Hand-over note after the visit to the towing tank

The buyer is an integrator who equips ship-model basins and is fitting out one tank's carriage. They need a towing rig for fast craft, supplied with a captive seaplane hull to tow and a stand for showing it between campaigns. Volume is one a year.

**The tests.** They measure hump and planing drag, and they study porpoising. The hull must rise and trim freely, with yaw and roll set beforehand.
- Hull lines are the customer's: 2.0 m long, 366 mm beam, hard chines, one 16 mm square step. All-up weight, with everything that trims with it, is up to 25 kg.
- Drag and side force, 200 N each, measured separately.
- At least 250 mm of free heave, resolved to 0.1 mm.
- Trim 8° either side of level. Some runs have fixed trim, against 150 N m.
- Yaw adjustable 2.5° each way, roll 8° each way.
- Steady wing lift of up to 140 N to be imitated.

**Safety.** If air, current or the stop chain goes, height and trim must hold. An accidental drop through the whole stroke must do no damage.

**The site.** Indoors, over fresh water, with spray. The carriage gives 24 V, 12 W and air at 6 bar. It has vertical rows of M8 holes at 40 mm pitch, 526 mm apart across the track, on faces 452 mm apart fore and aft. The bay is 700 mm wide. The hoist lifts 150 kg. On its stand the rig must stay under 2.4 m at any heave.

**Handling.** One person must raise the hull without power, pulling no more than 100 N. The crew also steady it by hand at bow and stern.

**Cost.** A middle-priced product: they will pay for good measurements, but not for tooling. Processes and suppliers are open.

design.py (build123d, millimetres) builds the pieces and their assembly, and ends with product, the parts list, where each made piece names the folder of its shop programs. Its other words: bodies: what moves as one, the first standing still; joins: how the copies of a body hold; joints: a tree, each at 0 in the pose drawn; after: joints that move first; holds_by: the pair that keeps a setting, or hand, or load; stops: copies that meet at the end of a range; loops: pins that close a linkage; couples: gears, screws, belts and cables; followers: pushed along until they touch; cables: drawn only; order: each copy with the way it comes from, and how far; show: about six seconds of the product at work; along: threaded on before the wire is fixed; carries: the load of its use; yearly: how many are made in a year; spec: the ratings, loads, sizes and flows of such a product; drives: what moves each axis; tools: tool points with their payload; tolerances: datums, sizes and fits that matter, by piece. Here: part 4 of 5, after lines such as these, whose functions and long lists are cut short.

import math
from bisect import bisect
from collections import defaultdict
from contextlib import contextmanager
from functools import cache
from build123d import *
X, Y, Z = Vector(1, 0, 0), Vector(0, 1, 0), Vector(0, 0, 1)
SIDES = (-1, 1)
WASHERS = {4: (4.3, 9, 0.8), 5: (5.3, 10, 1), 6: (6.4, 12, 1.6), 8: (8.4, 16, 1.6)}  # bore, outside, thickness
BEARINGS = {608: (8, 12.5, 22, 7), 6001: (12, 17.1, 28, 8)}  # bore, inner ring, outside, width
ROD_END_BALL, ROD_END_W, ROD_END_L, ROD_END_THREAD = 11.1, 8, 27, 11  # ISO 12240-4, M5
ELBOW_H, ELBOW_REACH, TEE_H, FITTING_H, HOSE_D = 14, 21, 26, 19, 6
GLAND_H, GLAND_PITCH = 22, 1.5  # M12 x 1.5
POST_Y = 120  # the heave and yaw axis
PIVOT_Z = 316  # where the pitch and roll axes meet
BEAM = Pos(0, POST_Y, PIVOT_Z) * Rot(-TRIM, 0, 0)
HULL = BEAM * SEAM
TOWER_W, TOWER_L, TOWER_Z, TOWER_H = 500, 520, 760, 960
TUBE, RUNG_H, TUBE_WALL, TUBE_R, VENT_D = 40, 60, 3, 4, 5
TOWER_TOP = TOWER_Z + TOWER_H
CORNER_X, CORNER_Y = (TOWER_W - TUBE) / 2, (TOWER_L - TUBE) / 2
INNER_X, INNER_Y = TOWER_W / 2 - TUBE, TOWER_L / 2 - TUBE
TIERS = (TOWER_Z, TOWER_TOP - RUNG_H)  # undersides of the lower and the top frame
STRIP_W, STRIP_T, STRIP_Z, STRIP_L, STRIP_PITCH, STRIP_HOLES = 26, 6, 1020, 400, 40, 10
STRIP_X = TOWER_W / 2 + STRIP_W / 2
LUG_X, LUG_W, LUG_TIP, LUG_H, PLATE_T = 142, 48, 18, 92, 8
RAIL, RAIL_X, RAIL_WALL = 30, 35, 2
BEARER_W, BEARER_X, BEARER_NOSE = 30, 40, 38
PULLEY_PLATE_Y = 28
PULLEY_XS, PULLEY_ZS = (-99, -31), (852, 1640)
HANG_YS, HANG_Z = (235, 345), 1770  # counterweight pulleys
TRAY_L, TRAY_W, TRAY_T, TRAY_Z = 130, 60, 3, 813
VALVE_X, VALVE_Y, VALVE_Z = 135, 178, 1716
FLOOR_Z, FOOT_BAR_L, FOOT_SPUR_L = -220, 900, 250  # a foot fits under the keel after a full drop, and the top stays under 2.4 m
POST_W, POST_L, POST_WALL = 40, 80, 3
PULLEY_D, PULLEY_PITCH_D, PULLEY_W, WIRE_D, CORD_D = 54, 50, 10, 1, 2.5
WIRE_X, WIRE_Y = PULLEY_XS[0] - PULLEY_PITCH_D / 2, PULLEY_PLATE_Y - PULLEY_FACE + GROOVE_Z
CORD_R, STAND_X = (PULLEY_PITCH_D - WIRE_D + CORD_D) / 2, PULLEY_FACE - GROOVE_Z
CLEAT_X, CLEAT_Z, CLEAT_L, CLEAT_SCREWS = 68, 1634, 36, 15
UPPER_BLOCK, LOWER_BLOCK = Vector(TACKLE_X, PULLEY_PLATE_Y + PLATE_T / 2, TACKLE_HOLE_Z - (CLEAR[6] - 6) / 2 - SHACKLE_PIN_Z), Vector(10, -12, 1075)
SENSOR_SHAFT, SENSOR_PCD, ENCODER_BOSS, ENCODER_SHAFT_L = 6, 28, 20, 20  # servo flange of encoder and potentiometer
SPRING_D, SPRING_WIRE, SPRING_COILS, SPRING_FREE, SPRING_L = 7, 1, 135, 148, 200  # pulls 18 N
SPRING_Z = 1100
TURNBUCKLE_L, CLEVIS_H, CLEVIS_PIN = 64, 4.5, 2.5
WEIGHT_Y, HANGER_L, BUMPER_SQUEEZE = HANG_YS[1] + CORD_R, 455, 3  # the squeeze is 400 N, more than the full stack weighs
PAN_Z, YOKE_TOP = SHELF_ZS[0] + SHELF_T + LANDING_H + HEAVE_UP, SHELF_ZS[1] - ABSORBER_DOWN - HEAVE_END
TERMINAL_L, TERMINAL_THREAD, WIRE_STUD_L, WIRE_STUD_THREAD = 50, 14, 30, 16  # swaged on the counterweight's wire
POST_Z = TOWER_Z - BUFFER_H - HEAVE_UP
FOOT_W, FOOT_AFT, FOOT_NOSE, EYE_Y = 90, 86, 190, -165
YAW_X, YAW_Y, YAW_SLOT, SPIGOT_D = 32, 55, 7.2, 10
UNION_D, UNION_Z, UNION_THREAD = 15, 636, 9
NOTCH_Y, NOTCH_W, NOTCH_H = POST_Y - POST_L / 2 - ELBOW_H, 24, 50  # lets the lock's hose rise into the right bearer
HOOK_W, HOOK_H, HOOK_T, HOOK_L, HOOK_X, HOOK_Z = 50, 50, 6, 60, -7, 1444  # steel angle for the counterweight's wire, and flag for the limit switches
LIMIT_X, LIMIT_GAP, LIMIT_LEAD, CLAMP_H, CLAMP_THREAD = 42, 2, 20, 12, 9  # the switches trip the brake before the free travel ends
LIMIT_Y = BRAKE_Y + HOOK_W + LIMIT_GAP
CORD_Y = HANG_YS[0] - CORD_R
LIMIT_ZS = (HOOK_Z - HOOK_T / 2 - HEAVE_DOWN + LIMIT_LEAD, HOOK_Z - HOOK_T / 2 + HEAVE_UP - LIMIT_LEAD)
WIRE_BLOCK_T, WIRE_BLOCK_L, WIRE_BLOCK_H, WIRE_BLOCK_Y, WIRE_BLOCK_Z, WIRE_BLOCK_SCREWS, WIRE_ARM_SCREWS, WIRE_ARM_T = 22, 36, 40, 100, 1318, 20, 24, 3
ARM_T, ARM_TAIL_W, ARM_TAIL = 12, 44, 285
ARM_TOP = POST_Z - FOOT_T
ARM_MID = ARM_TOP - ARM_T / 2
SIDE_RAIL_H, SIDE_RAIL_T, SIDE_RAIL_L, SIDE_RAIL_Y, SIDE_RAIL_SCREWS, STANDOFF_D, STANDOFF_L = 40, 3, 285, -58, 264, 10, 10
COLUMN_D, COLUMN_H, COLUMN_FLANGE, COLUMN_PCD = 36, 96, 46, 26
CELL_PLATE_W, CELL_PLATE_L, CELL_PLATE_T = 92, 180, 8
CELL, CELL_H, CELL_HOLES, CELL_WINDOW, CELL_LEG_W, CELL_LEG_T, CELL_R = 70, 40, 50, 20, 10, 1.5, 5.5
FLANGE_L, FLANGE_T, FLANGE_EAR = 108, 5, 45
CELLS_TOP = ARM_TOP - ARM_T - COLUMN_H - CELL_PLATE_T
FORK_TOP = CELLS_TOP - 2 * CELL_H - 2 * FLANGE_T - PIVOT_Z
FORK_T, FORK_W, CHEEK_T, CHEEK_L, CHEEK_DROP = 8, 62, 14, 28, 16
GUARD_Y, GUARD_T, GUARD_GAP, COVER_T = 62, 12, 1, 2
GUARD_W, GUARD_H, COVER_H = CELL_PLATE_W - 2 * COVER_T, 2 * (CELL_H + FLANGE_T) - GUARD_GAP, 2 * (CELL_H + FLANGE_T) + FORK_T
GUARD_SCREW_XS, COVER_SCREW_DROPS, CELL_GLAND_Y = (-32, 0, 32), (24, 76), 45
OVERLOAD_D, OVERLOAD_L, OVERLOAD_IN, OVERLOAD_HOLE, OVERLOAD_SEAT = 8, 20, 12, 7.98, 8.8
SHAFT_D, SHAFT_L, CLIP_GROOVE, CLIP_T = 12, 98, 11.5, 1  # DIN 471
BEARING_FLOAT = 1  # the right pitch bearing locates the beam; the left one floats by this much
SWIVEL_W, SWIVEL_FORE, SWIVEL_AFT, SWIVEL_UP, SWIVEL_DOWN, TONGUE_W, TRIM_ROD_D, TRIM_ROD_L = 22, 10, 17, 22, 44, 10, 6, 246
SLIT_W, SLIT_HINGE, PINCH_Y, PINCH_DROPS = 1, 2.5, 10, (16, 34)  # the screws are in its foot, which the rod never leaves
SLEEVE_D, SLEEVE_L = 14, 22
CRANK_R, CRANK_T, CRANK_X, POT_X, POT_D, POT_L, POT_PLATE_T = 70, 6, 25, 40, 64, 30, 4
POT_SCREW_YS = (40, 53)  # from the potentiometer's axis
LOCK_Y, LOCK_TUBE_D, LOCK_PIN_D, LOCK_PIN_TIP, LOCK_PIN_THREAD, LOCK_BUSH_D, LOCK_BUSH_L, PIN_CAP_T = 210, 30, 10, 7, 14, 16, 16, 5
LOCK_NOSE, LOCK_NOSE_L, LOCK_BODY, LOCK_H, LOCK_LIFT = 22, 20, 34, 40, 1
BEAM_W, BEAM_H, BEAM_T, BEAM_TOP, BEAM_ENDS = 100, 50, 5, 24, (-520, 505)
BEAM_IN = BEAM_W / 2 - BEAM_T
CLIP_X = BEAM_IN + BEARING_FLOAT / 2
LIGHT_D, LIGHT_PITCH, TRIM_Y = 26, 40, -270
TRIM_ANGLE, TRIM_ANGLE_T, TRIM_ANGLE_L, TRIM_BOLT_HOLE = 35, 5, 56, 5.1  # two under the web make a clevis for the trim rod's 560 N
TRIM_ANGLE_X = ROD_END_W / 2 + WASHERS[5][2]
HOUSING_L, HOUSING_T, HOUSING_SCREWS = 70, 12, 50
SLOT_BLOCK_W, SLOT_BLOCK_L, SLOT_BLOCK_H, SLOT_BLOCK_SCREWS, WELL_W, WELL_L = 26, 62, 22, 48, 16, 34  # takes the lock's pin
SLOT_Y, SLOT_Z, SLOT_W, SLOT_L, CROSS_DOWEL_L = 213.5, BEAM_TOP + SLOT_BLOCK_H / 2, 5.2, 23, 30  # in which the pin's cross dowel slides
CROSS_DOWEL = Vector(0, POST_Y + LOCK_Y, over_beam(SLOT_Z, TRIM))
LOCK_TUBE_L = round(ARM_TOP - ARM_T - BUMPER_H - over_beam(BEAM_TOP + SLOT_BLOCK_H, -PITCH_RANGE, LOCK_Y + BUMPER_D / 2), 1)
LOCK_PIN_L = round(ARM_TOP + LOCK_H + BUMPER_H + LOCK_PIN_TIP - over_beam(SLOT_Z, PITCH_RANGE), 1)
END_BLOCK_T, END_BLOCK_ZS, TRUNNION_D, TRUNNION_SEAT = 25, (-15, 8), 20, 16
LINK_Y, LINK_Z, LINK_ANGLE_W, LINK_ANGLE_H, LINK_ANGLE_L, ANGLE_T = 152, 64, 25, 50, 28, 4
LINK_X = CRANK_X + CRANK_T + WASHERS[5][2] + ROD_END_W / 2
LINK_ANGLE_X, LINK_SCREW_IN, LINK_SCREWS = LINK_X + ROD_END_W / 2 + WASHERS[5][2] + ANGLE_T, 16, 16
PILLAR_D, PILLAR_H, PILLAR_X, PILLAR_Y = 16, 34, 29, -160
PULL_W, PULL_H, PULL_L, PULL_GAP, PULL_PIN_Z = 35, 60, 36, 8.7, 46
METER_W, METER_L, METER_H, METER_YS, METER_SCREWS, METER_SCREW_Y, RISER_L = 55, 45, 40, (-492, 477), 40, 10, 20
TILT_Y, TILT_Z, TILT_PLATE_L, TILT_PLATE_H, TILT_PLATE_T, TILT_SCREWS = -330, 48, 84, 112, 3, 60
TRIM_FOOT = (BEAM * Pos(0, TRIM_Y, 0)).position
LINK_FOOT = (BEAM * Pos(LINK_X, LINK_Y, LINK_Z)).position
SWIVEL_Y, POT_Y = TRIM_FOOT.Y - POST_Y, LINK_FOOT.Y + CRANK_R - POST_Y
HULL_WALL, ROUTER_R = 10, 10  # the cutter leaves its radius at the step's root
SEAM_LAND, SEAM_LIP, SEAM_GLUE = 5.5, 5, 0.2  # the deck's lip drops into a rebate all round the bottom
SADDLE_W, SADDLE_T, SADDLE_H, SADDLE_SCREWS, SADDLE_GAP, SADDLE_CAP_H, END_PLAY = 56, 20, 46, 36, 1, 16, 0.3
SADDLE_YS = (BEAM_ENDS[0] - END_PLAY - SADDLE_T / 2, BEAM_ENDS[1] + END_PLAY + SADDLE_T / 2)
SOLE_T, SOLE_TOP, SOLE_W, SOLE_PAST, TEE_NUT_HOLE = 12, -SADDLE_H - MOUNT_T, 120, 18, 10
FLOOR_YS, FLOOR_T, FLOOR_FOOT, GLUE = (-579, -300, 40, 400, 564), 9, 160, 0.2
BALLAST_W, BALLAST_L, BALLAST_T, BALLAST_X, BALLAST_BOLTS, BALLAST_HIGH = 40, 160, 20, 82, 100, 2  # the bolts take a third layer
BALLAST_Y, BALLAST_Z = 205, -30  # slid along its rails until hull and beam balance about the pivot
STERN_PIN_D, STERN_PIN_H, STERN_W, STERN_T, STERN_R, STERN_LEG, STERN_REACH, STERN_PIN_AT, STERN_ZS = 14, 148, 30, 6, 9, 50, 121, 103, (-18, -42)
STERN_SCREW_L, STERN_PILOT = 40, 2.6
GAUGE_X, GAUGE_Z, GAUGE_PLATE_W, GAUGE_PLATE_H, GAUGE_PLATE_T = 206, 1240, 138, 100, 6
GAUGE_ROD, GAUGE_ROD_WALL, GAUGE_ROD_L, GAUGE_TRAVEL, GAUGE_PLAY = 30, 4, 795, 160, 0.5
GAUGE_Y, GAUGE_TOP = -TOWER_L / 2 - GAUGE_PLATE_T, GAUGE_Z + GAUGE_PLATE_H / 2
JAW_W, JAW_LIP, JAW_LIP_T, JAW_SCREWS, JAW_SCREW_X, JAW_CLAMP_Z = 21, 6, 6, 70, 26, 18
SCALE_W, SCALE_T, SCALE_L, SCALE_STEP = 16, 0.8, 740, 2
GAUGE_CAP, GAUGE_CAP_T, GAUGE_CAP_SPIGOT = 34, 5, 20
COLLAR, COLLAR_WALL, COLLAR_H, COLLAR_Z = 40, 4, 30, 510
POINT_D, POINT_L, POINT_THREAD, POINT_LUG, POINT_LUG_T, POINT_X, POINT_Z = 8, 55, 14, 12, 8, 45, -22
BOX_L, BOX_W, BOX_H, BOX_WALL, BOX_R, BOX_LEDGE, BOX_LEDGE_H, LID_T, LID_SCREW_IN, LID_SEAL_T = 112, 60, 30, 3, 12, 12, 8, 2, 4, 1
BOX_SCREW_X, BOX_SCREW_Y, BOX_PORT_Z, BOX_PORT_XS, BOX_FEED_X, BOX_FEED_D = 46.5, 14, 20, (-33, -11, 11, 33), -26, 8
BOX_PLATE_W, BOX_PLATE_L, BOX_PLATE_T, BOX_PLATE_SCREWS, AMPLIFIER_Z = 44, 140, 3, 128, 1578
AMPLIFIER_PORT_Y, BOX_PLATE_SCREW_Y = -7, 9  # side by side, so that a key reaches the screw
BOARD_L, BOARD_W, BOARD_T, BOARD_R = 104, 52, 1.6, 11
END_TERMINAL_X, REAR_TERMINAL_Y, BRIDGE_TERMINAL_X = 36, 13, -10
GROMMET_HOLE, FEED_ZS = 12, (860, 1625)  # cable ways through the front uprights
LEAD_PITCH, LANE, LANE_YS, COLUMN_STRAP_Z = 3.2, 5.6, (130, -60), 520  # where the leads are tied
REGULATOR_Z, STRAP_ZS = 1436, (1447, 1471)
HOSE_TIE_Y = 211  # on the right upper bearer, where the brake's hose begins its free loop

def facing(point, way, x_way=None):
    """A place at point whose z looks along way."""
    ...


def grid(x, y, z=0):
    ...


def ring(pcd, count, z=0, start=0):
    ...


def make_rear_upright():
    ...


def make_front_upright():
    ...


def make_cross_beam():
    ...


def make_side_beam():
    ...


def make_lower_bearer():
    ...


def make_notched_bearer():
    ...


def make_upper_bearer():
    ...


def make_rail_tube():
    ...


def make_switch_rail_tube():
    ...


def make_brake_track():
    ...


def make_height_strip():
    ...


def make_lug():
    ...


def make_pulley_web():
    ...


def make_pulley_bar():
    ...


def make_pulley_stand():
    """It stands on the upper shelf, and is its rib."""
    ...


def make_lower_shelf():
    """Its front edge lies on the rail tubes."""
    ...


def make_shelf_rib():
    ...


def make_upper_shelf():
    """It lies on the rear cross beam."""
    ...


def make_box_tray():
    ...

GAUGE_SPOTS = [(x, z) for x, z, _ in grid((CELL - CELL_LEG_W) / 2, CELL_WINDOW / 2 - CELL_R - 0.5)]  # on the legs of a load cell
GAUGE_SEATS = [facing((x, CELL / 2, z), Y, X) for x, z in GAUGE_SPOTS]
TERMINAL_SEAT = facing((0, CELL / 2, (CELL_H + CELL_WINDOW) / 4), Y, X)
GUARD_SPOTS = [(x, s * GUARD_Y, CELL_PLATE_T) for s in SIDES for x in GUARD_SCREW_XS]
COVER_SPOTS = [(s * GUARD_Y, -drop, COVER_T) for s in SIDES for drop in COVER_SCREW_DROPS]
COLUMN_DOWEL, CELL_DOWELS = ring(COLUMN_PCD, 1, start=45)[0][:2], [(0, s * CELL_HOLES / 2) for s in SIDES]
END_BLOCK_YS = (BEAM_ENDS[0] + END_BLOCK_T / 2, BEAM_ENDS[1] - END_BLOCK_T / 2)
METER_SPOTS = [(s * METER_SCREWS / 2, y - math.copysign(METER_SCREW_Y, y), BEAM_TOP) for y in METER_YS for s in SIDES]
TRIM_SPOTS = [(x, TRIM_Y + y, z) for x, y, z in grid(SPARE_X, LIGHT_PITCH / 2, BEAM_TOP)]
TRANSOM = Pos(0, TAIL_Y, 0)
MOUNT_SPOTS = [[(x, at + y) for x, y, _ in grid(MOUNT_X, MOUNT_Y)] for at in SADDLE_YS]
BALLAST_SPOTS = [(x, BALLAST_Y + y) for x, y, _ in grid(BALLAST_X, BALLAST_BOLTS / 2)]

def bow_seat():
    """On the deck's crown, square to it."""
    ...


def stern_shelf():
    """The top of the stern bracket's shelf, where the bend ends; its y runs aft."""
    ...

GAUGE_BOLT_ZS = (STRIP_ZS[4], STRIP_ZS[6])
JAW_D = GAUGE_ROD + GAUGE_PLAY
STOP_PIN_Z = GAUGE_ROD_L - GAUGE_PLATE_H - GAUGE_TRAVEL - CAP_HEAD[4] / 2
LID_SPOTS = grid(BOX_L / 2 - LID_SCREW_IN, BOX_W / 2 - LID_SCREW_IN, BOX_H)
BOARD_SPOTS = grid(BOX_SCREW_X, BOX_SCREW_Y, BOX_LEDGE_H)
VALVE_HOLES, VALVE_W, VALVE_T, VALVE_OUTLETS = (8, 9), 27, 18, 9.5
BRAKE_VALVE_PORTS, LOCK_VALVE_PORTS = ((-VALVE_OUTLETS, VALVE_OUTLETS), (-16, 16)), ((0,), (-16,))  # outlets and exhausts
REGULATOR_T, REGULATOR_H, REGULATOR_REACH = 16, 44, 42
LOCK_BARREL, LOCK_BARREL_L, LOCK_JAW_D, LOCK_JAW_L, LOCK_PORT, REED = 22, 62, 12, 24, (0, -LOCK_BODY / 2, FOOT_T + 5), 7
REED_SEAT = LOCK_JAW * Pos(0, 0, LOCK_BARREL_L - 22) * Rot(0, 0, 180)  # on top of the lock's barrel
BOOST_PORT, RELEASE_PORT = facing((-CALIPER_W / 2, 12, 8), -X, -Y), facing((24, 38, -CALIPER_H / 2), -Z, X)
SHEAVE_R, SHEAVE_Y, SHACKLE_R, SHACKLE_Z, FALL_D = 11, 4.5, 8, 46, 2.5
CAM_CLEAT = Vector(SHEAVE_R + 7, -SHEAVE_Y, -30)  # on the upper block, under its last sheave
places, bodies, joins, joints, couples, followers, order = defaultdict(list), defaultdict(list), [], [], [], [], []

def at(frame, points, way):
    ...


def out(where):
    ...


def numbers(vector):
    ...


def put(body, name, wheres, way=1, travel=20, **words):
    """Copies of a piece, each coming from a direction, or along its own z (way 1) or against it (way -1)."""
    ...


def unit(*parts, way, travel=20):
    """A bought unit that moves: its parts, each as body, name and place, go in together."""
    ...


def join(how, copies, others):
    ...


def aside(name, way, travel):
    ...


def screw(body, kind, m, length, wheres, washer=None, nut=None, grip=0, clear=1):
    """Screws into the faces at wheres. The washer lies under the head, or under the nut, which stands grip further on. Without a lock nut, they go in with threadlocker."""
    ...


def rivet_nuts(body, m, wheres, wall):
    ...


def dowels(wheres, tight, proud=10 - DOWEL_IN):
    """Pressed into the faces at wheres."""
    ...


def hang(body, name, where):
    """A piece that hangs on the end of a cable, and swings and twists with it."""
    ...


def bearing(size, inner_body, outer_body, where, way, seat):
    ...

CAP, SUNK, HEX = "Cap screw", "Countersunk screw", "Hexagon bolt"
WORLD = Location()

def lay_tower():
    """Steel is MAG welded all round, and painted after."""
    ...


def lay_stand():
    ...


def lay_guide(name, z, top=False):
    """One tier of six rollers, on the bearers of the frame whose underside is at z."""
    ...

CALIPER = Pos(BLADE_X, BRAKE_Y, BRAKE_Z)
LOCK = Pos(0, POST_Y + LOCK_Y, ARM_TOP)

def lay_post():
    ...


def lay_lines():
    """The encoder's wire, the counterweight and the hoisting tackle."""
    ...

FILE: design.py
def lay_arm():
    axis = Pos(0, POST_Y, 0)
    arm, upper, lower = (axis * Pos(0, 0, z) for z in (ARM_TOP - ARM_T, CELLS_TOP - CELL_H / 2, PIVOT_Z + FORK_TOP + CELL_H / 2))
    split, fork = axis * Pos(0, 0, CELLS_TOP - CELL_H - FLANGE_T), facing((0, POST_Y, PIVOT_Z + FORK_TOP), -Z, X)
    holes = grid(CELL_HOLES / 2, CELL_HOLES / 2)
    with aside("arm", -Z, 20):
        for name, cell, flange in (("side force cell", upper * Rot(0, 0, 90), split), ("drag cell", lower, split * Rot(180, 0, 0))):
            with aside(name, -Z, 10):
                block = put("arm", "Load cell", cell)
                join("glue", put("arm", "Strain gauge", [cell * seat for seat in GAUGE_SEATS], travel=5), block)
                join("glue", put("arm", "Solder terminal", cell * TERMINAL_SEAT, travel=5), block)
                join("glue", put("arm", "Gauge seal", cell, in_place="poured"), block)
                dowels([cell * facing((x, y, s * CELL_H / 2), Z * s) for x, y in CELL_DOWELS for s in SIDES], block)
                dowels([flange * facing((0, FLANGE_EAR, 0), -Z)], put("arm", "Cell flange", flange, -1), FLANGE_T)
                screw("arm", SUNK, 6, 12, at(flange, holes, -Z))
        screw("arm", CAP, 5, 20, at(split, grid(CELL_HOLES / 2, FLANGE_EAR, FLANGE_T), Z), nut="Lock nut", grip=2 * FLANGE_T)
        put("arm", "Fork", fork)
        screw("arm", CAP, 6, 16, at(fork * Pos(0, 0, FORK_T), holes, Z))
        seat = axis * Pos(0, 0, CELLS_TOP)
        with aside("column", Z, COVER_H + 10):
            column = seat * Pos(0, 0, CELL_PLATE_T)
            dowels([column * facing((*COLUMN_DOWEL, z), way) for z, way in ((COLUMN_H, Z), (0, -Z))], put("arm", "Column", column))
            put("arm", "Cell plate", seat, -1)
            screw("arm", SUNK, 5, 20, at(seat, ring(COLUMN_PCD, 4), -Z))
            guards = [put("arm", "Cell guard", seat * facing((0, s * GUARD_Y, 0), -Y, X), -Z) for s in SIDES]
            screw("arm", SUNK, 5, 20, at(seat, GUARD_SPOTS, Z))
        screw("arm", CAP, 6, 16, at(seat * Pos(0, 0, CELL_PLATE_T), holes, Z))
        put("arm", "Gland", seat * Pos(0, CELL_GLAND_Y, CELL_PLATE_T), travel=9)
        for s in SIDES:
            cover = seat * facing((s * GUARD_W / 2, 0, 0), X * s, Y * s)
            put("arm", "Cell cover", cover)
            screw("arm", CAP, 4, 10, at(cover, COVER_SPOTS, Z))
        for s, guard in zip(SIDES, guards):
            join("press", put("arm", "Dowel 8x20", seat * facing((0, s * GUARD_Y, OVERLOAD_IN - GUARD_H), -Z), travel=OVERLOAD_IN + GUARD_GAP + FORK_T + 1), guard)
        plank = put("arm", "Arm", arm, travel=25)
        screw("arm", SUNK, 5, 25, at(arm, ring(COLUMN_PCD, 4, ARM_T), Z))

        spots = at(axis, [(-FOOT_W / 2, SIDE_RAIL_Y + s * SIDE_RAIL_SCREWS / 2, ARM_MID) for s in SIDES], -X)
        put("arm", "Standoff", spots)
        put("arm", "Side rail", axis * facing((-FOOT_W / 2 - STANDOFF_L, SIDE_RAIL_Y, ARM_MID), -X, Y))
        screw("arm", CAP, 4, 20, [spot * Pos(0, 0, STANDOFF_L + SIDE_RAIL_T) for spot in spots])

        swivel = facing((0, TRIM_FOOT.Y, ARM_MID), -Y, X)
        put("swivel", "Swivel", swivel, -Y, 30)
        join("press", put("arm", "Dowel 4x14", [swivel * facing((s * (SWIVEL_W / 2 + 0.3 + TONGUE_W - 14), 0, 0), X * s) for s in SIDES], travel=15), plank)

        holder, case = (facing((x, POST_Y + POT_Y, ARM_MID), way, Y) for x, way in ((POT_X, X), (POT_X + POT_PLATE_T, -X)))
        crank = facing((CRANK_X, POST_Y + POT_Y, ARM_MID), X, Y)
        with aside("potentiometer", X, 30):
            put("arm", "Potentiometer plate", holder)
            unit(("arm", "Potentiometer", case), ("crank", "Potentiometer shaft", case), way=X, travel=25)
            screw("arm", SUNK, 3, 10, at(holder, ring(SENSOR_PCD, 3), -Z))
            put("crank", "Crank", crank, -1, 10)
            put("crank", "Set screw M3x6", crank * facing((0, SENSOR_SHAFT / 2 + 5.5, CRANK_T / 2), Y), travel=7)
        screw("arm", CAP, 4, 12, at(holder, [(y, 0, POT_PLATE_T) for y in POT_SCREW_YS], Z))

        guide, tip = LOCK * Pos(0, 0, -ARM_T - LOCK_TUBE_L), Pos(CROSS_DOWEL - Z * LOCK_PIN_TIP)
        with aside("rod lock", Z, LOCK_NOSE_L + 1):
            lock, _ = unit(("arm", "Rod lock", LOCK), ("lock", "Lock jaw", LOCK), way=Z)
            put("arm", "Fitting", LOCK * facing(LOCK_PORT, -Y, X), travel=7)
            join("glue", put("arm", "Bumper", LOCK * Pos(0, 0, LOCK_H)), [lock])
            switch = put("arm", "Reed switch", LOCK * REED_SEAT, Z)
            join("tie", put("arm", "Switch strap", LOCK * REED_SEAT, in_place="tied"), [lock, *switch])
        with aside("lock tube", -Z, LOCK_NOSE_L):
            barrel = put("arm", "Lock tube", guide)
            join("press", put("arm", "Bronze bush", guide, -1, LOCK_BUSH_L + 1), barrel)
            join("press", put("arm", "Bronze bush", guide * Pos(0, 0, LOCK_TUBE_L - 18 - LOCK_BUSH_L), travel=LOCK_BUSH_L + 19), barrel)
            join("glue", put("arm", "Bumper", guide * Rot(180, 0, 0)), barrel)
        put("lock pin", "Lock pin", tip, travel=LOCK_PIN_L)
        put("lock pin", "Pin cap", tip * Pos(0, 0, LOCK_PIN_L))
        screw("lock pin", CAP, 6, 16, tip * Pos(0, 0, LOCK_PIN_L + PIN_CAP_T))
    screw("arm", CAP, 6, 20, at(axis, grid(YAW_X, YAW_Y, POST_Z), Z), "Washer")


def rod_end(ball_body, body, where, way, travel):
    return unit((body, "Rod end", where), (ball_body, "Rod end ball", where), way=way, travel=travel)


def lay_beam():
    up = out(BEAM)
    with aside("beam", -up, 160):
        put("beam", "Beam", BEAM)
        for s in SIDES:
            housing = BEAM * facing((s * (BEAM_IN - HOUSING_T), 0, 0), X * s, Y)
            with aside(f"{'left' if s < 0 else 'right'} housing", -up, 50):
                seat = put("beam", "Bearing housing", housing)
                bearing(6001, "arm", "beam", housing * Pos(0, 0, HOUSING_T - BEARINGS[6001][3]), X * s, seat)
                if s > 0:
                    put("arm", "Pitch spacer", BEAM * facing((FORK_W / 2, 0, 0), X), -1, 6)
            screw("beam", CAP, 6, 16, at(BEAM, [(s * BEAM_W / 2, k * HOUSING_SCREWS / 2, 0) for k in SIDES], X * s))
        for s, end, middle in zip(SIDES, BEAM_ENDS, END_BLOCK_YS):
            face = BEAM * facing((0, end, 0), Y * s, X * -s)
            with aside(f"{'fore' if s < 0 else 'aft'} trunnion", -up, 50):
                block = put("beam", "End block", face * Pos(0, 0, -END_BLOCK_T))  # milled to the channel's measured width
                trunnion = put("beam", "Trunnion", face, travel=END_BLOCK_T)
                join("glue", trunnion, block)  # an easy fit, turned by hand until the cross holes line up; retaining compound
                join("press", put("beam", "Spring pin", BEAM * Pos(0, middle, -22), travel=42), block + trunnion)  # carries the roll torque
            screw("beam", CAP, 6, 16, [BEAM * facing((k * BEAM_W / 2, middle, z), X * k) for k in SIDES for z in END_BLOCK_ZS])
        top = BEAM * Pos(0, 0, BEAM_TOP)
        put("beam", "Slot block", top * Pos(0, SLOT_Y, 0) * Rot(0, 0, 90))
        screw("beam", CAP, 5, 16, at(top, [(0, SLOT_Y + s * SLOT_BLOCK_SCREWS / 2, -BEAM_T) for s in SIDES], -Z))

        put("beam", "Riser", [BEAM * Pos(p) for p in METER_SPOTS[2:]])
        put("beam", "Accelerometer", [top * Pos(0, METER_YS[0], 0), top * Pos(0, METER_YS[1], RISER_L) * Rot(0, 0, 180)])
        for length, spots in ((16, METER_SPOTS[:2]), (35, METER_SPOTS[2:])):
            screw("beam", CAP, 4, length, at(BEAM * Pos(0, 0, -BEAM_T), spots, -Z))
        side = BEAM * facing((-BEAM_W / 2, TILT_Y, 0), -X, -Y)
        put("beam", "Inclinometer plate", side)
        screw("beam", CAP, 4, 8, at(side, [(s * TILT_SCREWS / 2, 0, TILT_PLATE_T) for s in SIDES], Z))
        put("beam", "Inclinometer", side * Pos(0, TILT_Z, TILT_PLATE_T))
        screw("beam", CAP, 4, 10, side * facing((0, TILT_Z, 0), -Z))

        put("beam", "Pillar", [top * Pos(s * PILLAR_X, PILLAR_Y, 0) for s in SIDES])
        put("beam", "Calibration angle", [top * facing((s * PULL_GAP, PILLAR_Y + s * PULL_L / 2, PILLAR_H), Y * -s, X * s) for s in SIDES], up)
        screw("beam", CAP, 5, 45, [top * Pos(s * PILLAR_X, PILLAR_Y, PILLAR_H + ANGLE_T) for s in SIDES])
        eye = top * Pos(0, PILLAR_Y, PILLAR_H + PULL_PIN_Z)
        rod_end("beam", "beam", eye * Rot(0, 0, 90), up, 45)
        put("beam", "Nut M5", [eye * facing((s * ROD_END_W / 2, 0, 0), X * s) for s in SIDES], up)
        screw("beam", HEX, 5, 50, eye * facing((-PULL_GAP - ANGLE_T, 0, 0), -X), nut="Lock nut", grip=2 * (PULL_GAP + ANGLE_T))

        put("beam", "Link angle", top * facing((LINK_ANGLE_X, LINK_Y - LINK_ANGLE_L / 2, 0), Y, -X), up)
        screw("beam", CAP, 4, 10, [top * Pos(LINK_ANGLE_X - LINK_SCREW_IN, LINK_Y + s * LINK_SCREWS / 2, ANGLE_T) for s in SIDES])

        foot, cheek = Pos(TRIM_FOOT), TRIM_ANGLE_X + TRIM_ANGLE_T
        with aside("trim clevis", -up, 60):
            rod_end("beam", "trim rod", facing(TRIM_FOOT, -Z, Y), -Z, 0)
            for s in SIDES:
                put("beam", "Washer M5", foot * facing((s * ROD_END_W / 2, 0, 0), X * s), travel=5)
                put("beam", "Trim angle", BEAM * facing((s * TRIM_ANGLE_X, TRIM_Y - s * TRIM_ANGLE_L / 2, BEAM_TOP - BEAM_T), Y * s, X * s), X * s)
            screw("beam", CAP, 5, 30, foot * facing((cheek, 0, 0), X), nut="Lock nut", grip=2 * cheek)
        screw("beam", CAP, 5, 20, at(BEAM, TRIM_SPOTS, Z), nut="Lock nut", grip=BEAM_T + TRIM_ANGLE_T)
        put("trim rod", "Stud M5x20", foot * Pos(0, 0, ROD_END_L + 10), travel=11)
        put("trim rod", "Rod sleeve", foot * Pos(0, 0, ROD_END_L), travel=11)
    axle = Pos(0, POST_Y, PIVOT_Z)
    shaft = put("arm", "Pitch shaft", axle * facing((-BEARING_FLOAT / 2, 0, 0), X), travel=SHAFT_L + 5)
    join("snap", put("arm", "Circlip", [axle * facing((s * CLIP_X - BEARING_FLOAT / 2, 0, 0), X * s) for s in SIDES], travel=6), shaft)
    put("arm", "Set screw M5x10", axle * facing(((FORK_W - CHEEK_T) / 2, 0, -CHEEK_DROP), -Z), travel=11)
    put("trim rod", "Trim rod", foot * Pos(0, 0, ROD_END_L + SLEEVE_L), travel=SLEEVE_L + 200)
    screw("swivel", CAP, 5, 20, at(WORLD, [(SWIVEL_W / 2, TRIM_FOOT.Y + PINCH_Y, ARM_MID - drop) for drop in PINCH_DROPS], X))
    join("press", put("lock pin", "Dowel 5x30", facing(CROSS_DOWEL - X * CROSS_DOWEL_L / 2, X), travel=CROSS_DOWEL_L + 1), ["Lock pin-1"])

    low, high = Pos(LINK_FOOT), Pos(LINK_X, LINK_FOOT.Y, ARM_MID)
    with aside("link", [Y * -26, X * 80], 0):
        put("link", "Stud M5x156", Pos(LINK_X, LINK_FOOT.Y, (LINK_FOOT.Z + ARM_MID + 156) / 2))
        for body, end in (("beam", low * Rot(180, 0, 90)), ("crank", high * Rot(0, 0, 90))):
            put("link", "Thin nut M5", end * Pos(0, 0, -ROD_END_L - 2.5), travel=13)
            rod_end(body, "link", end, out(end), 10)
    put("crank", "Washer M5", high * facing((-ROD_END_W / 2, 0, 0), -X), Z)
    screw("crank", CAP, 5, 16, high * facing((ROD_END_W / 2, 0, 0), X))
    put("beam", "Washer M5", low * facing((ROD_END_W / 2, 0, 0), X), -Y)
    screw("beam", CAP, 5, 20, low * facing((-ROD_END_W / 2, 0, 0), -X), nut="Lock nut", grip=ROD_END_W + WASHERS[5][2] + ANGLE_T)


def lay_hull():
    up = out(BEAM)
    with aside("hull", -up, 350):
        bottom = put("hull", "Hull bottom", HULL)
        floors = []
        for name, y in zip(("Bow floor", "Fore floor", "Step floor", "Aft floor", "Stern floor"), FLOOR_YS):
            floors += put("hull", name, BEAM * facing((0, y + FLOOR_T / 2, 0), -Y, X), up, 200)
        join("glue", floors, bottom)
        under = BEAM * Pos(0, 0, SOLE_TOP - SOLE_T)
        for name, spots, bearers in zip(("Fore pad", "Aft pad"), MOUNT_SPOTS, (floors[:2], floors[3:])):
            with aside(name.lower(), up, 120):
                sole = put("hull", name, under)
                join("glue", put("hull", "Tee nut", at(under, spots, -Z), travel=11), sole)  # bedded in epoxy; their prongs are left off
            join("glue", sole, bearers)
        under = BEAM * Pos(0, 0, BALLAST_Z - SOLE_T)
        for s, name in zip(SIDES, ("left ballast", "right ballast")):
            spots = [spot for spot in BALLAST_SPOTS if spot[0] * s > 0]
            with aside(name, up, 120):
                rail = put("hull", "Ballast rail", under * Pos(s * BALLAST_X, 0, 0))
                put("hull", "Carriage bolt", at(under, spots, -Z), travel=91)
                for k in range(BALLAST_HIGH):
                    put("hull", "Ballast block", BEAM * facing((s * BALLAST_X, BALLAST_Y, BALLAST_Z + (k + 0.5) * BALLAST_T), -Y, X), up, 80)
                tops = at(BEAM * Pos(0, 0, BALLAST_Z + BALLAST_HIGH * BALLAST_T), spots, Z)
                put("hull", "Washer M8", tops, travel=40)
                put("hull", "Nut M8", [top * Pos(0, 0, WASHERS[8][2]) for top in tops], travel=40)
            join("glue", rail, floors[1:4])
        transom = HULL * TRANSOM
        pin = transom * stern_shelf() * Pos(0, STERN_PIN_AT, 0)
        with aside("stern pin", transom.y_axis.direction, 20):
            put("hull", "Stern bracket", transom)
            put("hull", "Stern pin", pin)
            screw("hull", CAP, 6, 16, pin * facing((0, 0, -STERN_T), -Z))
        put("hull", "Wood screw 4x40", at(transom, [(0, STERN_T, z) for z in STERN_ZS], Y), travel=STERN_SCREW_L + 1)
        for name, y, spots in zip(("fore saddle", "aft saddle"), SADDLE_YS, MOUNT_SPOTS):
            base = BEAM * Pos(0, y, SOLE_TOP)
            with aside(name, up, 30):
                put("hull", "Mounting plate", base)
                put("hull", "Saddle", BEAM * facing((0, y, 0), Y, X), up)
                screw("hull", SUNK, 6, 16, at(base, [(s * SADDLE_SCREWS / 2, 0) for s in SIDES], -Z))
            screw("hull", CAP, 8, 25, at(BEAM * Pos(0, 0, -SADDLE_H), spots, Z), "Wide washer")
        lid = HULL * Pos(0, 0, SEAM_GLUE)
        pin = lid * bow_seat()
        with aside("deck", out(HULL), 60):
            deck = put("hull", "Deck", lid)
            put("hull", "Bow pin", pin)
            screw("hull", CAP, 6, 25, pin * facing((0, 0, -HULL_WALL - 0.1), -Z), "Wide washer")
        join("glue", deck, bottom)
        for s, name in zip(SIDES, ("Spray rail left", "Spray rail right")):
            join("glue", put("hull", name, HULL, X * s), bottom)
    put("hull", "Saddle cap", [BEAM * facing((0, y, 0), -Y, X) for y in SADDLE_YS], up, 12)
    screw("hull", CAP, 6, 30, [BEAM * Pos(s * SADDLE_SCREWS / 2, y, SADDLE_CAP_H) for y in SADDLE_YS for s in SIDES])


def lay_gauge():
    base = facing((GAUGE_X, -TOWER_L / 2, GAUGE_Z), -Y, X)
    face, middle = base * Pos(0, 0, GAUGE_PLATE_T), Pos(GAUGE_X, GAUGE_Y - JAW_D / 2, 0)
    put("frame", "Gauge spacer", at(WORLD, [(STRIP_X, -INNER_Y - STRIP_T, z) for z in GAUGE_BOLT_ZS], -Y))
    with aside("gauge guide", -Y, 20):
        put("frame", "Gauge plate", base)
        put("frame", "Gauge jaw", [face, face * Rot(0, 0, 180)])
        screw("frame", SUNK, 5, 16, at(base, grid(JAW_SCREW_X, JAW_SCREWS / 2), -Z))
        put("frame", "Point holder", face * Pos(POINT_X, POINT_Z, 0))
        screw("frame", SUNK, 4, 12, base * facing((POINT_X, POINT_Z, 0), -Z))
    screw("frame", SUNK, 8, 60, at(WORLD, [(STRIP_X, GAUGE_Y, z) for z in GAUGE_BOLT_ZS], -Y), "Washer", "Nut", -GAUGE_Y - INNER_Y)
    tip = face * facing((POINT_X, POINT_Z + POINT_LUG_T / 2, 1.5 * POINT_LUG), Y)
    with aside("gauge point", -Z, 10):
        put("frame", "Gauge point", tip * Pos(0, 0, -POINT_L))
        put("frame", "Thin nut M5", tip * Pos(0, 0, -POINT_LUG_T - 2.5), travel=POINT_THREAD)
    foot = GAUGE_TOP - GAUGE_ROD_L
    with aside("gauge rod", Z, GAUGE_ROD_L - 50):
        rod = put("gauge", "Gauge rod", middle * Pos(0, 0, foot))
        join("glue", put("gauge", "Gauge scale", middle * facing((0, -GAUGE_ROD / 2, GAUGE_TOP - SCALE_L - 5), -Y, X)), rod)
        top = middle * Pos(0, 0, GAUGE_TOP + GAUGE_CAP_T)
        join("glue", put("gauge", "Gauge cap", top * Rot(180, 0, 0), -1, GAUGE_CAP_SPIGOT + 1), rod)
        put("gauge", "Thin nut M12", top)
        screw("gauge", HEX, 12, 25, top * Pos(0, 0, 10))
    screw("gauge", CAP, 4, 6, middle * facing((0, GAUGE_ROD / 2, foot + STOP_PIN_Z), Y))
    put("gauge", "Gauge collar", middle * Pos((GAUGE_ROD - COLLAR) / 2 + COLLAR_WALL, 0, COLLAR_Z), -1, 50)
    put("gauge", "Thumb screw M4x16", middle * facing((-GAUGE_ROD / 2 - 16, 0, COLLAR_Z + COLLAR_H / 2), -X), travel=10)
    put("frame", "Thumb screw M4x25", middle * facing((GAUGE_ROD / 2 + 25, 0, GAUGE_Z + JAW_CLAMP_Z), X), travel=25)


AMPLIFIERS = [facing((s * CORNER_X, -TOWER_L / 2 - BOX_PLATE_T, AMPLIFIER_Z), -Y, Z) for s in SIDES]
JUNCTION = Pos(0, TRAY_W / 2 - INNER_Y, TRAY_Z + TRAY_T)
VALVES = [Pos(s * VALVE_X, VALVE_Y, VALVE_Z) for s in SIDES]
REGULATORS = [facing((s * CORNER_X, TOWER_L / 2, REGULATOR_Z), Y, -X) for s in SIDES]
INLETS = [valve * facing((0, -VALVE_W / 2, VALVE_T / 2), -Y, -Z) for valve in VALVES]
COUPLING = Pos(232, -268, 1330)
# Toward the carriage: left amplifier, right amplifier, junction box and encoder.
PLUGS = [facing((-246, -269, 1706), -Z), Pos(78, -269, 1684), Pos(-260, -130, 1705), Pos(-260, 90, 1705)]


def lay_board(name, box):
    put("frame", name, box * Pos(0, 0, BOX_LEDGE_H), travel=BOX_H)
    screw("frame", CAP, 3, 6, at(box * Pos(0, 0, BOARD_T), BOARD_SPOTS, Z))


def lay_lid(box, case):
    join("glue", put("frame", "Box seal", box * Pos(0, 0, BOX_H)), case)
    put("frame", "Box lid", box * Pos(0, 0, BOX_H + LID_SEAL_T))
    screw("frame", CAP, 3, 8, at(box * Pos(0, 0, LID_SEAL_T + LID_T), LID_SPOTS, Z))

def lay_boxes():
    for name, box, upright in zip(("left amplifier", "right amplifier"), AMPLIFIERS, ("Front upright-1", "Front upright-2")):
        back = box * Pos(0, 0, -BOX_PLATE_T)
        spots = at(back, [(s * BOX_PLATE_SCREWS / 2, BOX_PLATE_SCREW_Y) for s in SIDES], Z)
        rivet_nuts("frame", 4, spots, [upright])
        with aside(name, -Y, 20):
            put("frame", "Box plate", back)
            case = put("frame", "Amplifier box", box)
            screw("frame", SUNK, 4, 10, at(back, [(s * BOX_SCREW_X, 0) for s in SIDES], -Z))
            join("press", put("frame", "Cable bush", box * Pos(BOX_FEED_X, 0, BOX_WALL), travel=BOX_H + 10), case)
            lay_board("Amplifier board", box)
            put("frame", "Gland", box * facing((BOX_L / 2, AMPLIFIER_PORT_Y, BOX_PORT_Z), X), travel=9)
            lay_lid(box, case)
        screw("frame", CAP, 4, 12, [spot * Pos(0, 0, BOX_PLATE_T) for spot in spots])
    with aside("junction box", Z, 20):
        case = put("frame", "Junction box", JUNCTION)
        lay_board("Junction board", JUNCTION)
        ends = [JUNCTION * facing((s * BOX_L / 2, 0, BOX_PORT_Z), X * s) for s in SIDES]
        put("frame", "Gland", ends + at(JUNCTION, [(x, BOX_W / 2, BOX_PORT_Z) for x in BOX_PORT_XS], Y), travel=9)
        lay_lid(JUNCTION, case)
    screw("frame", CAP, 4, 10, at(JUNCTION, [(s * BOX_SCREW_X, 0, -TRAY_T) for s in SIDES], -Z))
    for name, valve, (outlets, exhausts), feed, inlet in zip(("Lock valve", "Brake valve"), VALVES, (LOCK_VALVE_PORTS, BRAKE_VALVE_PORTS), ("Fitting", "Air tee"), INLETS):
        with aside(name.lower(), Z, 20):
            put("frame", name, valve)
            put("frame", "Fitting", at(valve, [(x, VALVE_W / 2, VALVE_T / 2) for x in outlets], Y), travel=7)
            put("frame", "Silencer", at(valve, [(x, -VALVE_W / 2, VALVE_T / 2) for x in exhausts], -Y), travel=7)
            put("frame", feed, inlet, travel=7)
        screw("frame", CAP, 3, 22, at(valve, [(s * VALVE_HOLES[0], -VALVE_HOLES[1], VALVE_T) for s in SIDES], Z))
    for where, upright in zip(REGULATORS, ("Rear upright-1", "Rear upright-2")):
        regulator = put("frame", "Regulator", where)
        put("frame", "Pressure gauge", where * facing((0, REGULATOR_H, REGULATOR_T / 2), Y, X), travel=7)
        join("tie", put("frame", "Cable strap", [Pos(where.position.X, CORNER_Y + REGULATOR_T / 2, z) for z in STRAP_ZS], in_place="tied"), regulator + [upright])
    lanes = [facing((CORNER_X - LANE / 2, y, TOWER_Z + RUNG_H / 2), -Y, X) for y in LANE_YS]
    join("tie", put("frame", "Beam strap", lanes, in_place="tied"), ["Side beam-2"])
    join("tie", put("frame", "Bearer strap", facing((BEARER_X, HOSE_TIE_Y, TOWER_TOP - (RUNG_H + HOSE_D) / 2), -Y, X), in_place="tied"), ["Upper bearer-2"])
    join("tie", put("arm", "Column strap", Pos(0, POST_Y, COLUMN_STRAP_Z) * Rot(0, 0, -90), in_place="tied"), ["Column-1"])
    hang("coupling", "Air coupling", COUPLING)
    for k, where in enumerate(PLUGS):
        hang(f"plug {k + 1}", "Plug", where)


lay_tower()
lay_guide("lower guide", TIERS[0])
lay_guide("upper guide", TIERS[1], top=True)
lay_post()
lay_lines()
lay_arm()
lay_beam()
lay_hull()
lay_stand()
lay_gauge()
lay_boxes()


# ================================================================ wires, cords, tubes and cables
# Supply, all from the towing carriage:
#   24 V 1.5 A through the stop chain -> plug 3 -> junction board, fused at 1 A. A stop takes it away: the valves fall back, and the springs shut brake and lock.
#     Two MOSFETs with diodes drive the valve coils (24 V, 125 mA each). The accelerometers, the inclinometer (15 mA each),
#     both limit switches and the lock's reed switch hang on this rail; a 5 V regulator feeds the pitch potentiometer (1 mA).
#   24 V 30 mA -> plugs 1 and 2 -> amplifier boards, whose 5 V regulators feed the 350 Ohm bridges of the side force and drag cells.
#   24 V 40 mA -> plug 4 -> heave encoder.
#   Air at 6 bar -> coupling -> tee -> brake valve -> the caliper's release port, or, with the coil off, -> left regulator -> its boost port;
#     tee -> right regulator -> lock valve -> union -> rod lock. Air only frees them: if it fails, both shut.
cables = []
AIR, GREY, CREAM, LEAD, WIRE, FALL = "#1f8fc4 plastic", "#8c8a80 plastic", "#d8c9a0 plastic", "black rubber", "stainless steel", "#c4c63a plastic"
LEAD_D, TERMINAL_Z, ENAMEL = 3, BOX_LEDGE_H + BOARD_T + 4, "#b0501e plastic"
# A cell's legs bend in an S. Its gauges form a ring: the two upper ones lie in opposite arms, and so do the two lower ones.
BRIDGE_PADS = {"+5V": -6, "MINUS": -2, "PLUS": 2, "GND": 6}  # along the solder terminal
BRIDGE_ARMS = (("+5V", "PLUS"), ("+5V", "MINUS"), ("MINUS", "GND"), ("PLUS", "GND"))  # left lower, left upper, right lower, right upper


def cable(d, finish, *way):
    """way: points, each run of them led by the name of the body that holds it. A place for a point also sets the direction, along its z."""
    held = []
    for item in way:
        if isinstance(item, str):
            body = item
        else:
            held.append((body, item.position, out(item)) if isinstance(item, Location) else (body, Vector(item), None))
    legs = [(b[1] - a[1]).normalized() for a, b in zip(held, held[1:])]
    between = [(a + b).normalized() for a, b in zip([legs[0], *legs], [*legs, legs[-1]])]
    cables.append({"d": d, "finish": finish, "through": [[body, numbers(p), numbers(free if fixed is None else fixed)] for (body, p, fixed), free in zip(held, between)]})


def round_wheel(centre, u, v, radius, *degrees):
    """Places on a circle, passed from u toward v."""
    return [facing(Vector(centre) + (u * math.cos(a) + v * math.sin(a)) * radius, v * math.cos(a) - u * math.sin(a)) for a in map(math.radians, degrees)]


def run_cords():
    (left, right), (low, high), r = PULLEY_XS, PULLEY_ZS, PULLEY_PITCH_D / 2
    hook = WIRE_X + (SPRING_D - SPRING_WIRE) / 2
    onto, middle, off = round_wheel((left, WIRE_Y, high), -X, Z, r, 0, 45, 90)
    cable(WIRE_D, WIRE, "wire spring", Pos(hook, WIRE_Y, SPRING_Z + SPRING_L), "post", Pos(WIRE_X, WIRE_Y, WIRE_BLOCK_Z - CLAMP_THREAD), Pos(WIRE_X, WIRE_Y, WIRE_BLOCK_Z + CLAMP_H), "frame", onto, "encoder", middle)
    cable(WIRE_D, WIRE, "encoder", middle, "frame", off, *round_wheel((right, WIRE_Y, high), Z, X, r, 0, 45, 90), *round_wheel((right, WIRE_Y, low), X, -Z, r, 0, 45, 90),
          *round_wheel((left, WIRE_Y, low), -Z, -X, r, 0, 45, 90), "wire spring", Pos(WIRE_X, WIRE_Y, SPRING_Z - TURNBUCKLE_L))
    tip = Vector(WIRE_X, WIRE_Y, SPRING_Z - TURNBUCKLE_L)
    cable(WIRE_D, WIRE, "wire spring", tip, tip + (4, -5, -10), tip + (20, -10, -15), tip + (42, -12, -17))  # the wire's tail
    cable(CORD_D, WIRE, "post", Pos(0, CORD_Y, HOOK_Z + WIRE_STUD_L), "frame", *round_wheel((0, HANG_YS[0], HANG_Z), -Y, Z, CORD_R, 0, 45, 90),  # 7 x 19, breaks at 3.5 kN
          *round_wheel((0, HANG_YS[1], HANG_Z), Z, Y, CORD_R, 0, 45, 90), "counterweight", facing((0, WEIGHT_Y, YOKE_TOP + TERMINAL_L), -Z))
    # Four falls on sheaves; the hauling part leaves the last one downward through the cam cleat, and hangs in a bight with its end made fast.
    r, cleat_y = SHEAVE_R + FALL_D / 2 + 0.1, PULLEY_PLATE_Y + PLATE_T + 8
    falls = [item for s in (1, -1) for item in ("post", *round_wheel(LOWER_BLOCK + Y * (s * SHEAVE_Y), X, -Z, r, 0, 90, 180),
                                                 "upper block", *round_wheel(UPPER_BLOCK + Y * (s * SHEAVE_Y), -X, Z, r, 0, 90, 180))]
    cable(FALL_D, FALL, "upper block", facing(UPPER_BLOCK + (6, SHEAVE_Y, -SHEAVE_R - 1.5), -Z), *falls, facing(UPPER_BLOCK + CAM_CLEAT, -Z), "frame", facing((44, 26, 1110), -Z), facing((43, 42, 1085), Y),
          Pos(42, 58, 1110), Pos(42, 58, 1520), (62, 56, 1575), (102, 48, 1615), *(facing((CLEAT_X - s * CLEAT_L / 2, cleat_y, CLEAT_Z), -X) for s in SIDES))


def run_air():
    def valve_port(valve, x, s, going):
        return valve * facing((x, s * (VALVE_W / 2 + FITTING_H), VALVE_T / 2), Y * going)

    def regulator_end(regulator, s, going):
        return facing(regulator.position + (s * REGULATOR_REACH, REGULATOR_T / 2, 0), X * going)

    (lock, brake), (left, right) = VALVES, REGULATORS
    boost, release = (CALIPER * port * facing((ELBOW_REACH, 0, ELBOW_H), -X) for port in (BOOST_PORT, RELEASE_PORT))
    tee_on, tee_in = (INLETS[1] * facing((s * ELBOW_REACH, 0, TEE_H), -X) for s in SIDES)
    cable(HOSE_D, AIR, "coupling", COUPLING, "frame", (238, -267, 1370), (258, -262, 1435), (277, -238, 1540), (284, -215, 1620), (276, -185, 1700), (262, -40, 1735), (225, 60, 1735), (180, 105, 1700), (155, 128, 1672), tee_in)
    cable(HOSE_D, AIR, "frame", tee_on, (155, 175, 1790), (215, 255, 1760), (225, 292, 1650), (240, 300, 1545), (282, 290, 1500), (302, 274, 1462), regulator_end(right, 1, -1))
    cable(HOSE_D, AIR, "frame", regulator_end(right, -1, -1), Pos(163, 268, 1465), (168, 272, 1630), (125, 296, 1690), (15, 300, 1700), (-55, 296, 1710), (-115, 280, 1750), (-165, 190, 1780), (-165, 115, 1762),
          (-142, 110, 1732), valve_port(lock, 0, -1, 1))
    cable(HOSE_D, AIR, "frame", valve_port(brake, -VALVE_OUTLETS, 1, 1), (118, 255, 1726), (70, 282, 1715), (15, 284, 1708), (-130, 286, 1690), (-185, 262, 1648), (-210, 216, 1620), (-228, 212, 1560),
          (-256, 216, 1500), (-294, 250, 1462), regulator_end(left, -1, 1))
    # Three hoses reach the post, each in a free loop from its last hold on the frame, with 70 or more to spare at the end of the fall.
    cable(HOSE_D, AIR, "frame", regulator_end(left, 1, 1), "post", (-136, 215, 1434), (-106, 120, 1422), (-82, 62, 1407), (-64, 56, 1385), (-61, 92, 1367), boost)
    tie = facing((BEARER_X + BEARER_W / 2 - HOSE_D, HOSE_TIE_Y, TIERS[1] - HOSE_D / 2), -Y)
    cable(HOSE_D, AIR, "frame", valve_port(brake, VALVE_OUTLETS, 1, 1), (144, 255, 1726), (135, 282, 1690), (110, 266, 1652), (60, 232, 1655), tie,
          "post", facing((92, 60, 1524), Vector(3, -4, -3)), (136, -10, 1478), (159, -20, 1412), (130, 80, 1346), (80, 180, 1314), release)
    cable(HOSE_D, AIR, "frame", valve_port(lock, 0, 1, 1), (-136, 252, 1727), (-165, 272, 1705), (-190, 266, 1662),
          "post", (-244, 432, 1510), (-226, 436, 1415), (-176, 360, 1326), (-110, 255, 1268), facing((-30, 168, 1222), Vector(2, 0, -1)), (22, 168, 1183), (151, 120, 964), (190, 90, 800), (160, 72, 715), (105, 66, 656),
          facing((BEARER_X + BEARER_W / 2 + 3, NOTCH_Y, UNION_Z + 1), -X), facing((ELBOW_REACH, NOTCH_Y, UNION_Z), -X))
    cable(HOSE_D, AIR, "post", facing((0, POST_Y + POST_L / 2 + ELBOW_H, UNION_Z - ELBOW_REACH), -Z), facing((0, 203, POST_Z + 5), Y), "arm", LOCK * facing(Vector(LOCK_PORT) - Y * FITTING_H, Y))


def lane(k):
    """Forward along the inside of the right side beam."""
    x, z = INNER_X - 4, TOWER_Z + 8 + 5 * k
    return [facing((x, y, z), -Y) for y in LANE_YS]


def hanging(k):
    """Up from a slack loop into the lane."""
    return [(INNER_X - 22, 205 + 4 * k, 520), "frame", Pos(INNER_X - 8, 185 - 3 * k, 725), *lane(k)]


def up_column(k):
    """Through the strap on the column, and out into a loop that is long enough for the whole heave."""
    x, y = (COLUMN_D + LEAD_PITCH) / 2, POST_Y + (1.5 - k) * LEAD_PITCH
    return ["arm", Pos(x, y, COLUMN_STRAP_Z - 4), Pos(x, y, COLUMN_STRAP_Z + 12), facing((x + 22, y, 551), X), (88, y + 20, 520), (140, y + 58, 470), *hanging(k)]


def out_of_block(s):
    """Through the gland of the cell plate, beside its neighbour, and round the column."""
    x, y, top = s * LEAD_D / 2, POST_Y + CELL_GLAND_Y, CELLS_TOP + CELL_PLATE_T + GLAND_H
    return [Pos(x, y, CELLS_TOP - 4), Pos(x, y, top + 1), (x + 12, y - 18, top + 16 - s)]


def into_box(port, s):
    """Through one of the junction box's rear glands, beside its neighbour, to the terminals."""
    x, y, z = JUNCTION.position + (BOX_PORT_XS[port] + s * LEAD_D / 2, BOX_W / 2, BOX_PORT_Z)
    reach = y + GLAND_H + 40 - 6 * port
    return [facing((150, reach, 795), -X), facing((x + 22, reach - 4, 815), Vector(-1, 0, 0.5)), facing((x, y + GLAND_H + 3, z), -Y), facing((x, y - 9, z), -Y), (x, y - BOX_W / 2 + REAR_TERMINAL_Y + 2, z - 4)]


def up_upright(s, x, top):
    """In at a front upright's lower grommet and up inside it."""
    x += s * CORNER_X
    return [facing((x, 18 - INNER_Y, FEED_ZS[0]), -Y), facing((x, -2 - INNER_Y, FEED_ZS[0]), -Y), Pos(x, -CORNER_Y, FEED_ZS[0] + 20), Pos(x, -CORNER_Y, top - 20)]


def out_at_top(s, x):
    x += s * CORNER_X
    return [facing((x, -2 - INNER_Y, FEED_ZS[1]), Y), facing((x, 6 - INNER_Y, FEED_ZS[1]), Y)]


def into_plug(k):
    return [f"plug {k + 1}", PLUGS[k] * Rot(180, 0, 0)]


def run_leads():
    feed = AMPLIFIER_Z + BOX_FEED_X
    (side, side_cell), (drag, drag_cell) = zip(AMPLIFIERS, places["Load cell"])
    pad = TERMINAL_SEAT.position + Y * 1.5
    leaving = facing(pad + Y * (LEAD_D / 2), -Z)  # a lead's end lies flat on its terminal, in the seal
    for cell in (side_cell, drag_cell):
        for (x, z), arm in zip(GAUGE_SPOTS, BRIDGE_ARMS):
            for k, number in zip(SIDES, arm):
                beside, row, end = x + k * (1.5 if z > 0 else 3.5), pad.Z + math.copysign(1.5, z) - k * math.copysign(0.6, x), BRIDGE_PADS[number]
                lead = [(x + k * 1.5, CELL / 2 + 0.3, z), (beside, CELL / 2 + 0.8, z + 4), (beside, CELL / 2 + 1, row - 2), (x * 0.5, pad.Y + 0.6, row), (end, pad.Y + 0.1, row)]
                cable(0.3, ENAMEL, "arm", *[(cell * Pos(p)).position for p in lead])

    def to_amplifier(box, s):
        x = -s * 2.4
        return [*up_upright(s, x, feed), facing((s * CORNER_X + x / 2, -TOWER_L / 2, feed), -Y), box * Pos(BOX_FEED_X, 0, BOX_WALL + 2), box * facing((BRIDGE_TERMINAL_X - 2, 0, TERMINAL_Z + 3), X)]

    cable(LEAD_D, LEAD, "arm", side_cell * leaving, (-40.5, 132, 432), (-39.5, 156, 427), (-18, 165, 429), *out_of_block(-1), *up_column(0),
          (180, -180, 770), facing((120, -210, 772), -X), facing((-140, -210, 772), -X), (-185, -190, 805), (-200, -172, 845), *to_amplifier(side, -1))
    cable(LEAD_D, LEAD, "arm", drag_cell * leaving, (10, 163, 384), (28, 167, 383), Pos(39.5, 167, 397), Pos(39.5, 167, 414), (22, 166, 431), *out_of_block(1), *up_column(1),
          (195, -130, 815), (212, -170, 856), *to_amplifier(drag, 1))
    top = [[box * facing(p, X) for p in ((END_TERMINAL_X + 2, AMPLIFIER_PORT_Y, BOX_PORT_Z - 3), (BOX_L / 2 - 9, AMPLIFIER_PORT_Y, BOX_PORT_Z), (BOX_L / 2 + GLAND_H + 1, AMPLIFIER_PORT_Y, BOX_PORT_Z))]
           for box in AMPLIFIERS]
    cable(5, GREY, "frame", *top[0], (-200, -283, 1692), (-150, -283, 1722), (-118, -280, 1745), (-102, -274, 1718), (-142, -271, 1684), (-200, -269, 1676), (-234, -269, 1684), *into_plug(0))
    cable(5, GREY, "frame", *top[1], (231, -285, 1700), (232, -285, 1750), (255, -275, 1745), (222, -270, 1692), (194, -270, 1655), (143, -270, 1640), (99, -277, 1661), (84, -281, 1705),
          (104, -282, 1750), (84, -274, 1782), (62, -269, 1745), *into_plug(1))

    def from_end(s):
        return [JUNCTION * facing((s * x, 0, z), X * s) for x, z in ((END_TERMINAL_X + 2, BOX_PORT_Z - 2), (BOX_L / 2 - 9, BOX_PORT_Z), (BOX_L / 2 + GLAND_H + 1, BOX_PORT_Z))]

    cable(5, CREAM, "frame", *from_end(-1), (-105, -195, 818), (-140, -203, 792), (-182, -192, 805), (-198, -168, 842), *up_upright(-1, -1.5, FEED_ZS[1]), *out_at_top(-1, -1.5),
          (-205, -185, 1645), Pos(-200, -160, 1700), (-230, -140, 1738), *into_plug(2))
    # The fore accelerometer's cable hangs free from its gland; a bight of 450 to spare lies under the fore deck, for the whole heave and pitch.
    cable(5, CREAM, "frame", *from_end(1), (104, -188, 805), (107, -183, 735), (102, -170, 655), "beam", (58, -185, 524), (9, -242, 490), (-32, -320, 455), (-52, -400, 418),
          "hull", (-60, -480, 372), (-56, -570, 330), (-30, -655, 315), (25, -660, 315), (48, -595, 320), (30, -525, 350),
          "beam", (2, -455, 388), BEAM * facing((0, METER_YS[0] - METER_L / 2 - 1, BEAM_TOP + 0.6 * METER_H), Y))
    cable(4, GREY, "frame", facing((PULLEY_XS[0], PULLEY_PLATE_Y + PLATE_T + 35, PULLEY_ZS[1]), Y), (-130, 100, 1660), (-195, 95, 1715), (-235, 92, 1738), *into_plug(3))

    def on_beam(*points):
        return [(BEAM * Pos(p)).position for p in points]

    tip = BEAM * facing((-BEAM_W / 2 - TILT_PLATE_T - 39, TILT_Y, TILT_Z), -X)
    cable(LEAD_D, GREY, "beam", tip, *on_beam((-106, -350, 42), (-85, -420, 32), (0, -455, 28), (48, -420, 27), (54, -340, 21), (54, -200, 21), (54, -80, 21), (60, -35, 40)),
          "arm", (62, 106, 410), (54, 112, 464), (30, 115, 484), *up_column(3), *into_box(3, 1))
    cable(LEAD_D, GREY, "beam", BEAM * facing((0, METER_YS[1] + METER_L / 2 + 1, BEAM_TOP + RISER_L + 0.6 * METER_H), Y), *on_beam((4, 516, 86), (20, 498, 104), (50, 430, 65), (54, 340, 21), (54, 200, 21), (54, 80, 21), (62, 35, 40)),
          "arm", (64, 132, 410), (56, 120, 464), (30, 119, 484), *up_column(2), *into_box(3, -1))
    cable(LEAD_D, LEAD, "arm", facing((POT_X + POT_PLATE_T + POT_L + 14, POST_Y + POT_Y, ARM_MID + 20), X), (108, 338, 555), (118, 320, 480), (150, 268, 455), *hanging(4), *into_box(2, 1))
    cable(LEAD_D, LEAD, "arm", LOCK * REED_SEAT * Pos(0, (LOCK_BARREL + REED) / 2, 12), (22, 402, 612), (62, 380, 625), (95, 325, 618), (112, 303, 570), (124, 293, 500), (154, 262, 475), *hanging(5), *into_box(2, -1))
    for k, (s, z) in enumerate(zip(SIDES, LIMIT_ZS)):
        x, y = RAIL_X + RAIL / 2 + 2, CORNER_Y + 8 - 4 * k
        cable(LEAD_D, LEAD, "frame", facing((LIMIT_X, LIMIT_Y + 52, z), Y), facing((LIMIT_X + 8, 283, z - 14), -Z), facing((x, y, z - 80), -Z), facing((x, y, 850), -Z),
              facing((x + 25, y, 823 + 3 * k), X), facing((170, 238, 823 + 3 * k), X), (200, 200, 820), *lane(6 + k), *into_box(1, s))
    for s, valve, across in zip(SIDES, VALVES, ([facing((150, -205, 1690), -X), facing((-50, -205, 1690), -X), (-95, -140, 1700), (-120, 40, 1748), (-120, 150, 1765)], [facing((204, -150, 1690), Y), facing((204, 60, 1700), Y), (196, 130, 1752)])):
        way = [facing(p.position, -out(p)) if isinstance(p, Location) else p for p in into_box(0, s)[::-1]]
        rise = [Pos(0, 0, 1.8 * s) * p for p in (*up_upright(1, 1, FEED_ZS[1]), *out_at_top(1, 1))]
        cable(LEAD_D, LEAD, "frame", *way, (195, -125, 830), (220, -165, 858), *rise, (210, -185 + 6 * s, 1645), *across, (valve * Pos(55, 2, 44)).position, valve * facing((55, 24, VALVE_T - 2), -Z))


run_cords()
run_air()
run_leads()


def over_floor(point):
    """The layout has the floor at FLOOR_Z; the finished product has it at 0."""
    x, y, z = point
    return [x, y, round(z - FLOOR_Z, 4)]


def copies(name, piece):
    return [Pos(0, 0, -FLOOR_Z) * where * piece for where in places[name]]


if __name__ == "__main__":
    assembly = Compound(children=[
        *copies("Front upright", make_front_upright()),  # Front upright
        *copies("Rear upright", make_rear_upright()),  # Rear upright
        *copies("Cross beam", make_cross_beam()),  # Cross beam
        *copies("Side beam", make_side_beam()),  # Side beam
        *copies("Lower bearer", make_lower_bearer()),  # Lower bearer
        *copies("Notched bearer", make_notched_bearer()),  # Notched bearer
        *copies("Upper bearer", make_upper_bearer()),  # Upper bearer
        *copies("Rail tube", make_rail_tube()),  # Rail tube
        *copies("Switch rail tube", make_switch_rail_tube()),  # Switch rail tube
        *copies("Brake track", make_brake_track()),  # Brake track
        *copies("Lower shelf", make_lower_shelf()),  # Lower shelf
        *copies("Shelf rib", make_shelf_rib()),  # Shelf rib
        *copies("Upper shelf", make_upper_shelf()),  # Upper shelf
        *copies("Height strip", make_height_strip()),  # Height strip
        *copies("Lug", make_lug()),  # Lug
        *copies("Pulley web", make_pulley_web()),  # Pulley web
        *copies("Pulley bar", make_pulley_bar()),  # Pulley bar
        *copies("Pulley stand", make_pulley_stand()),  # Pulley stand
        *copies("Box tray", make_box_tray()),  # Box tray
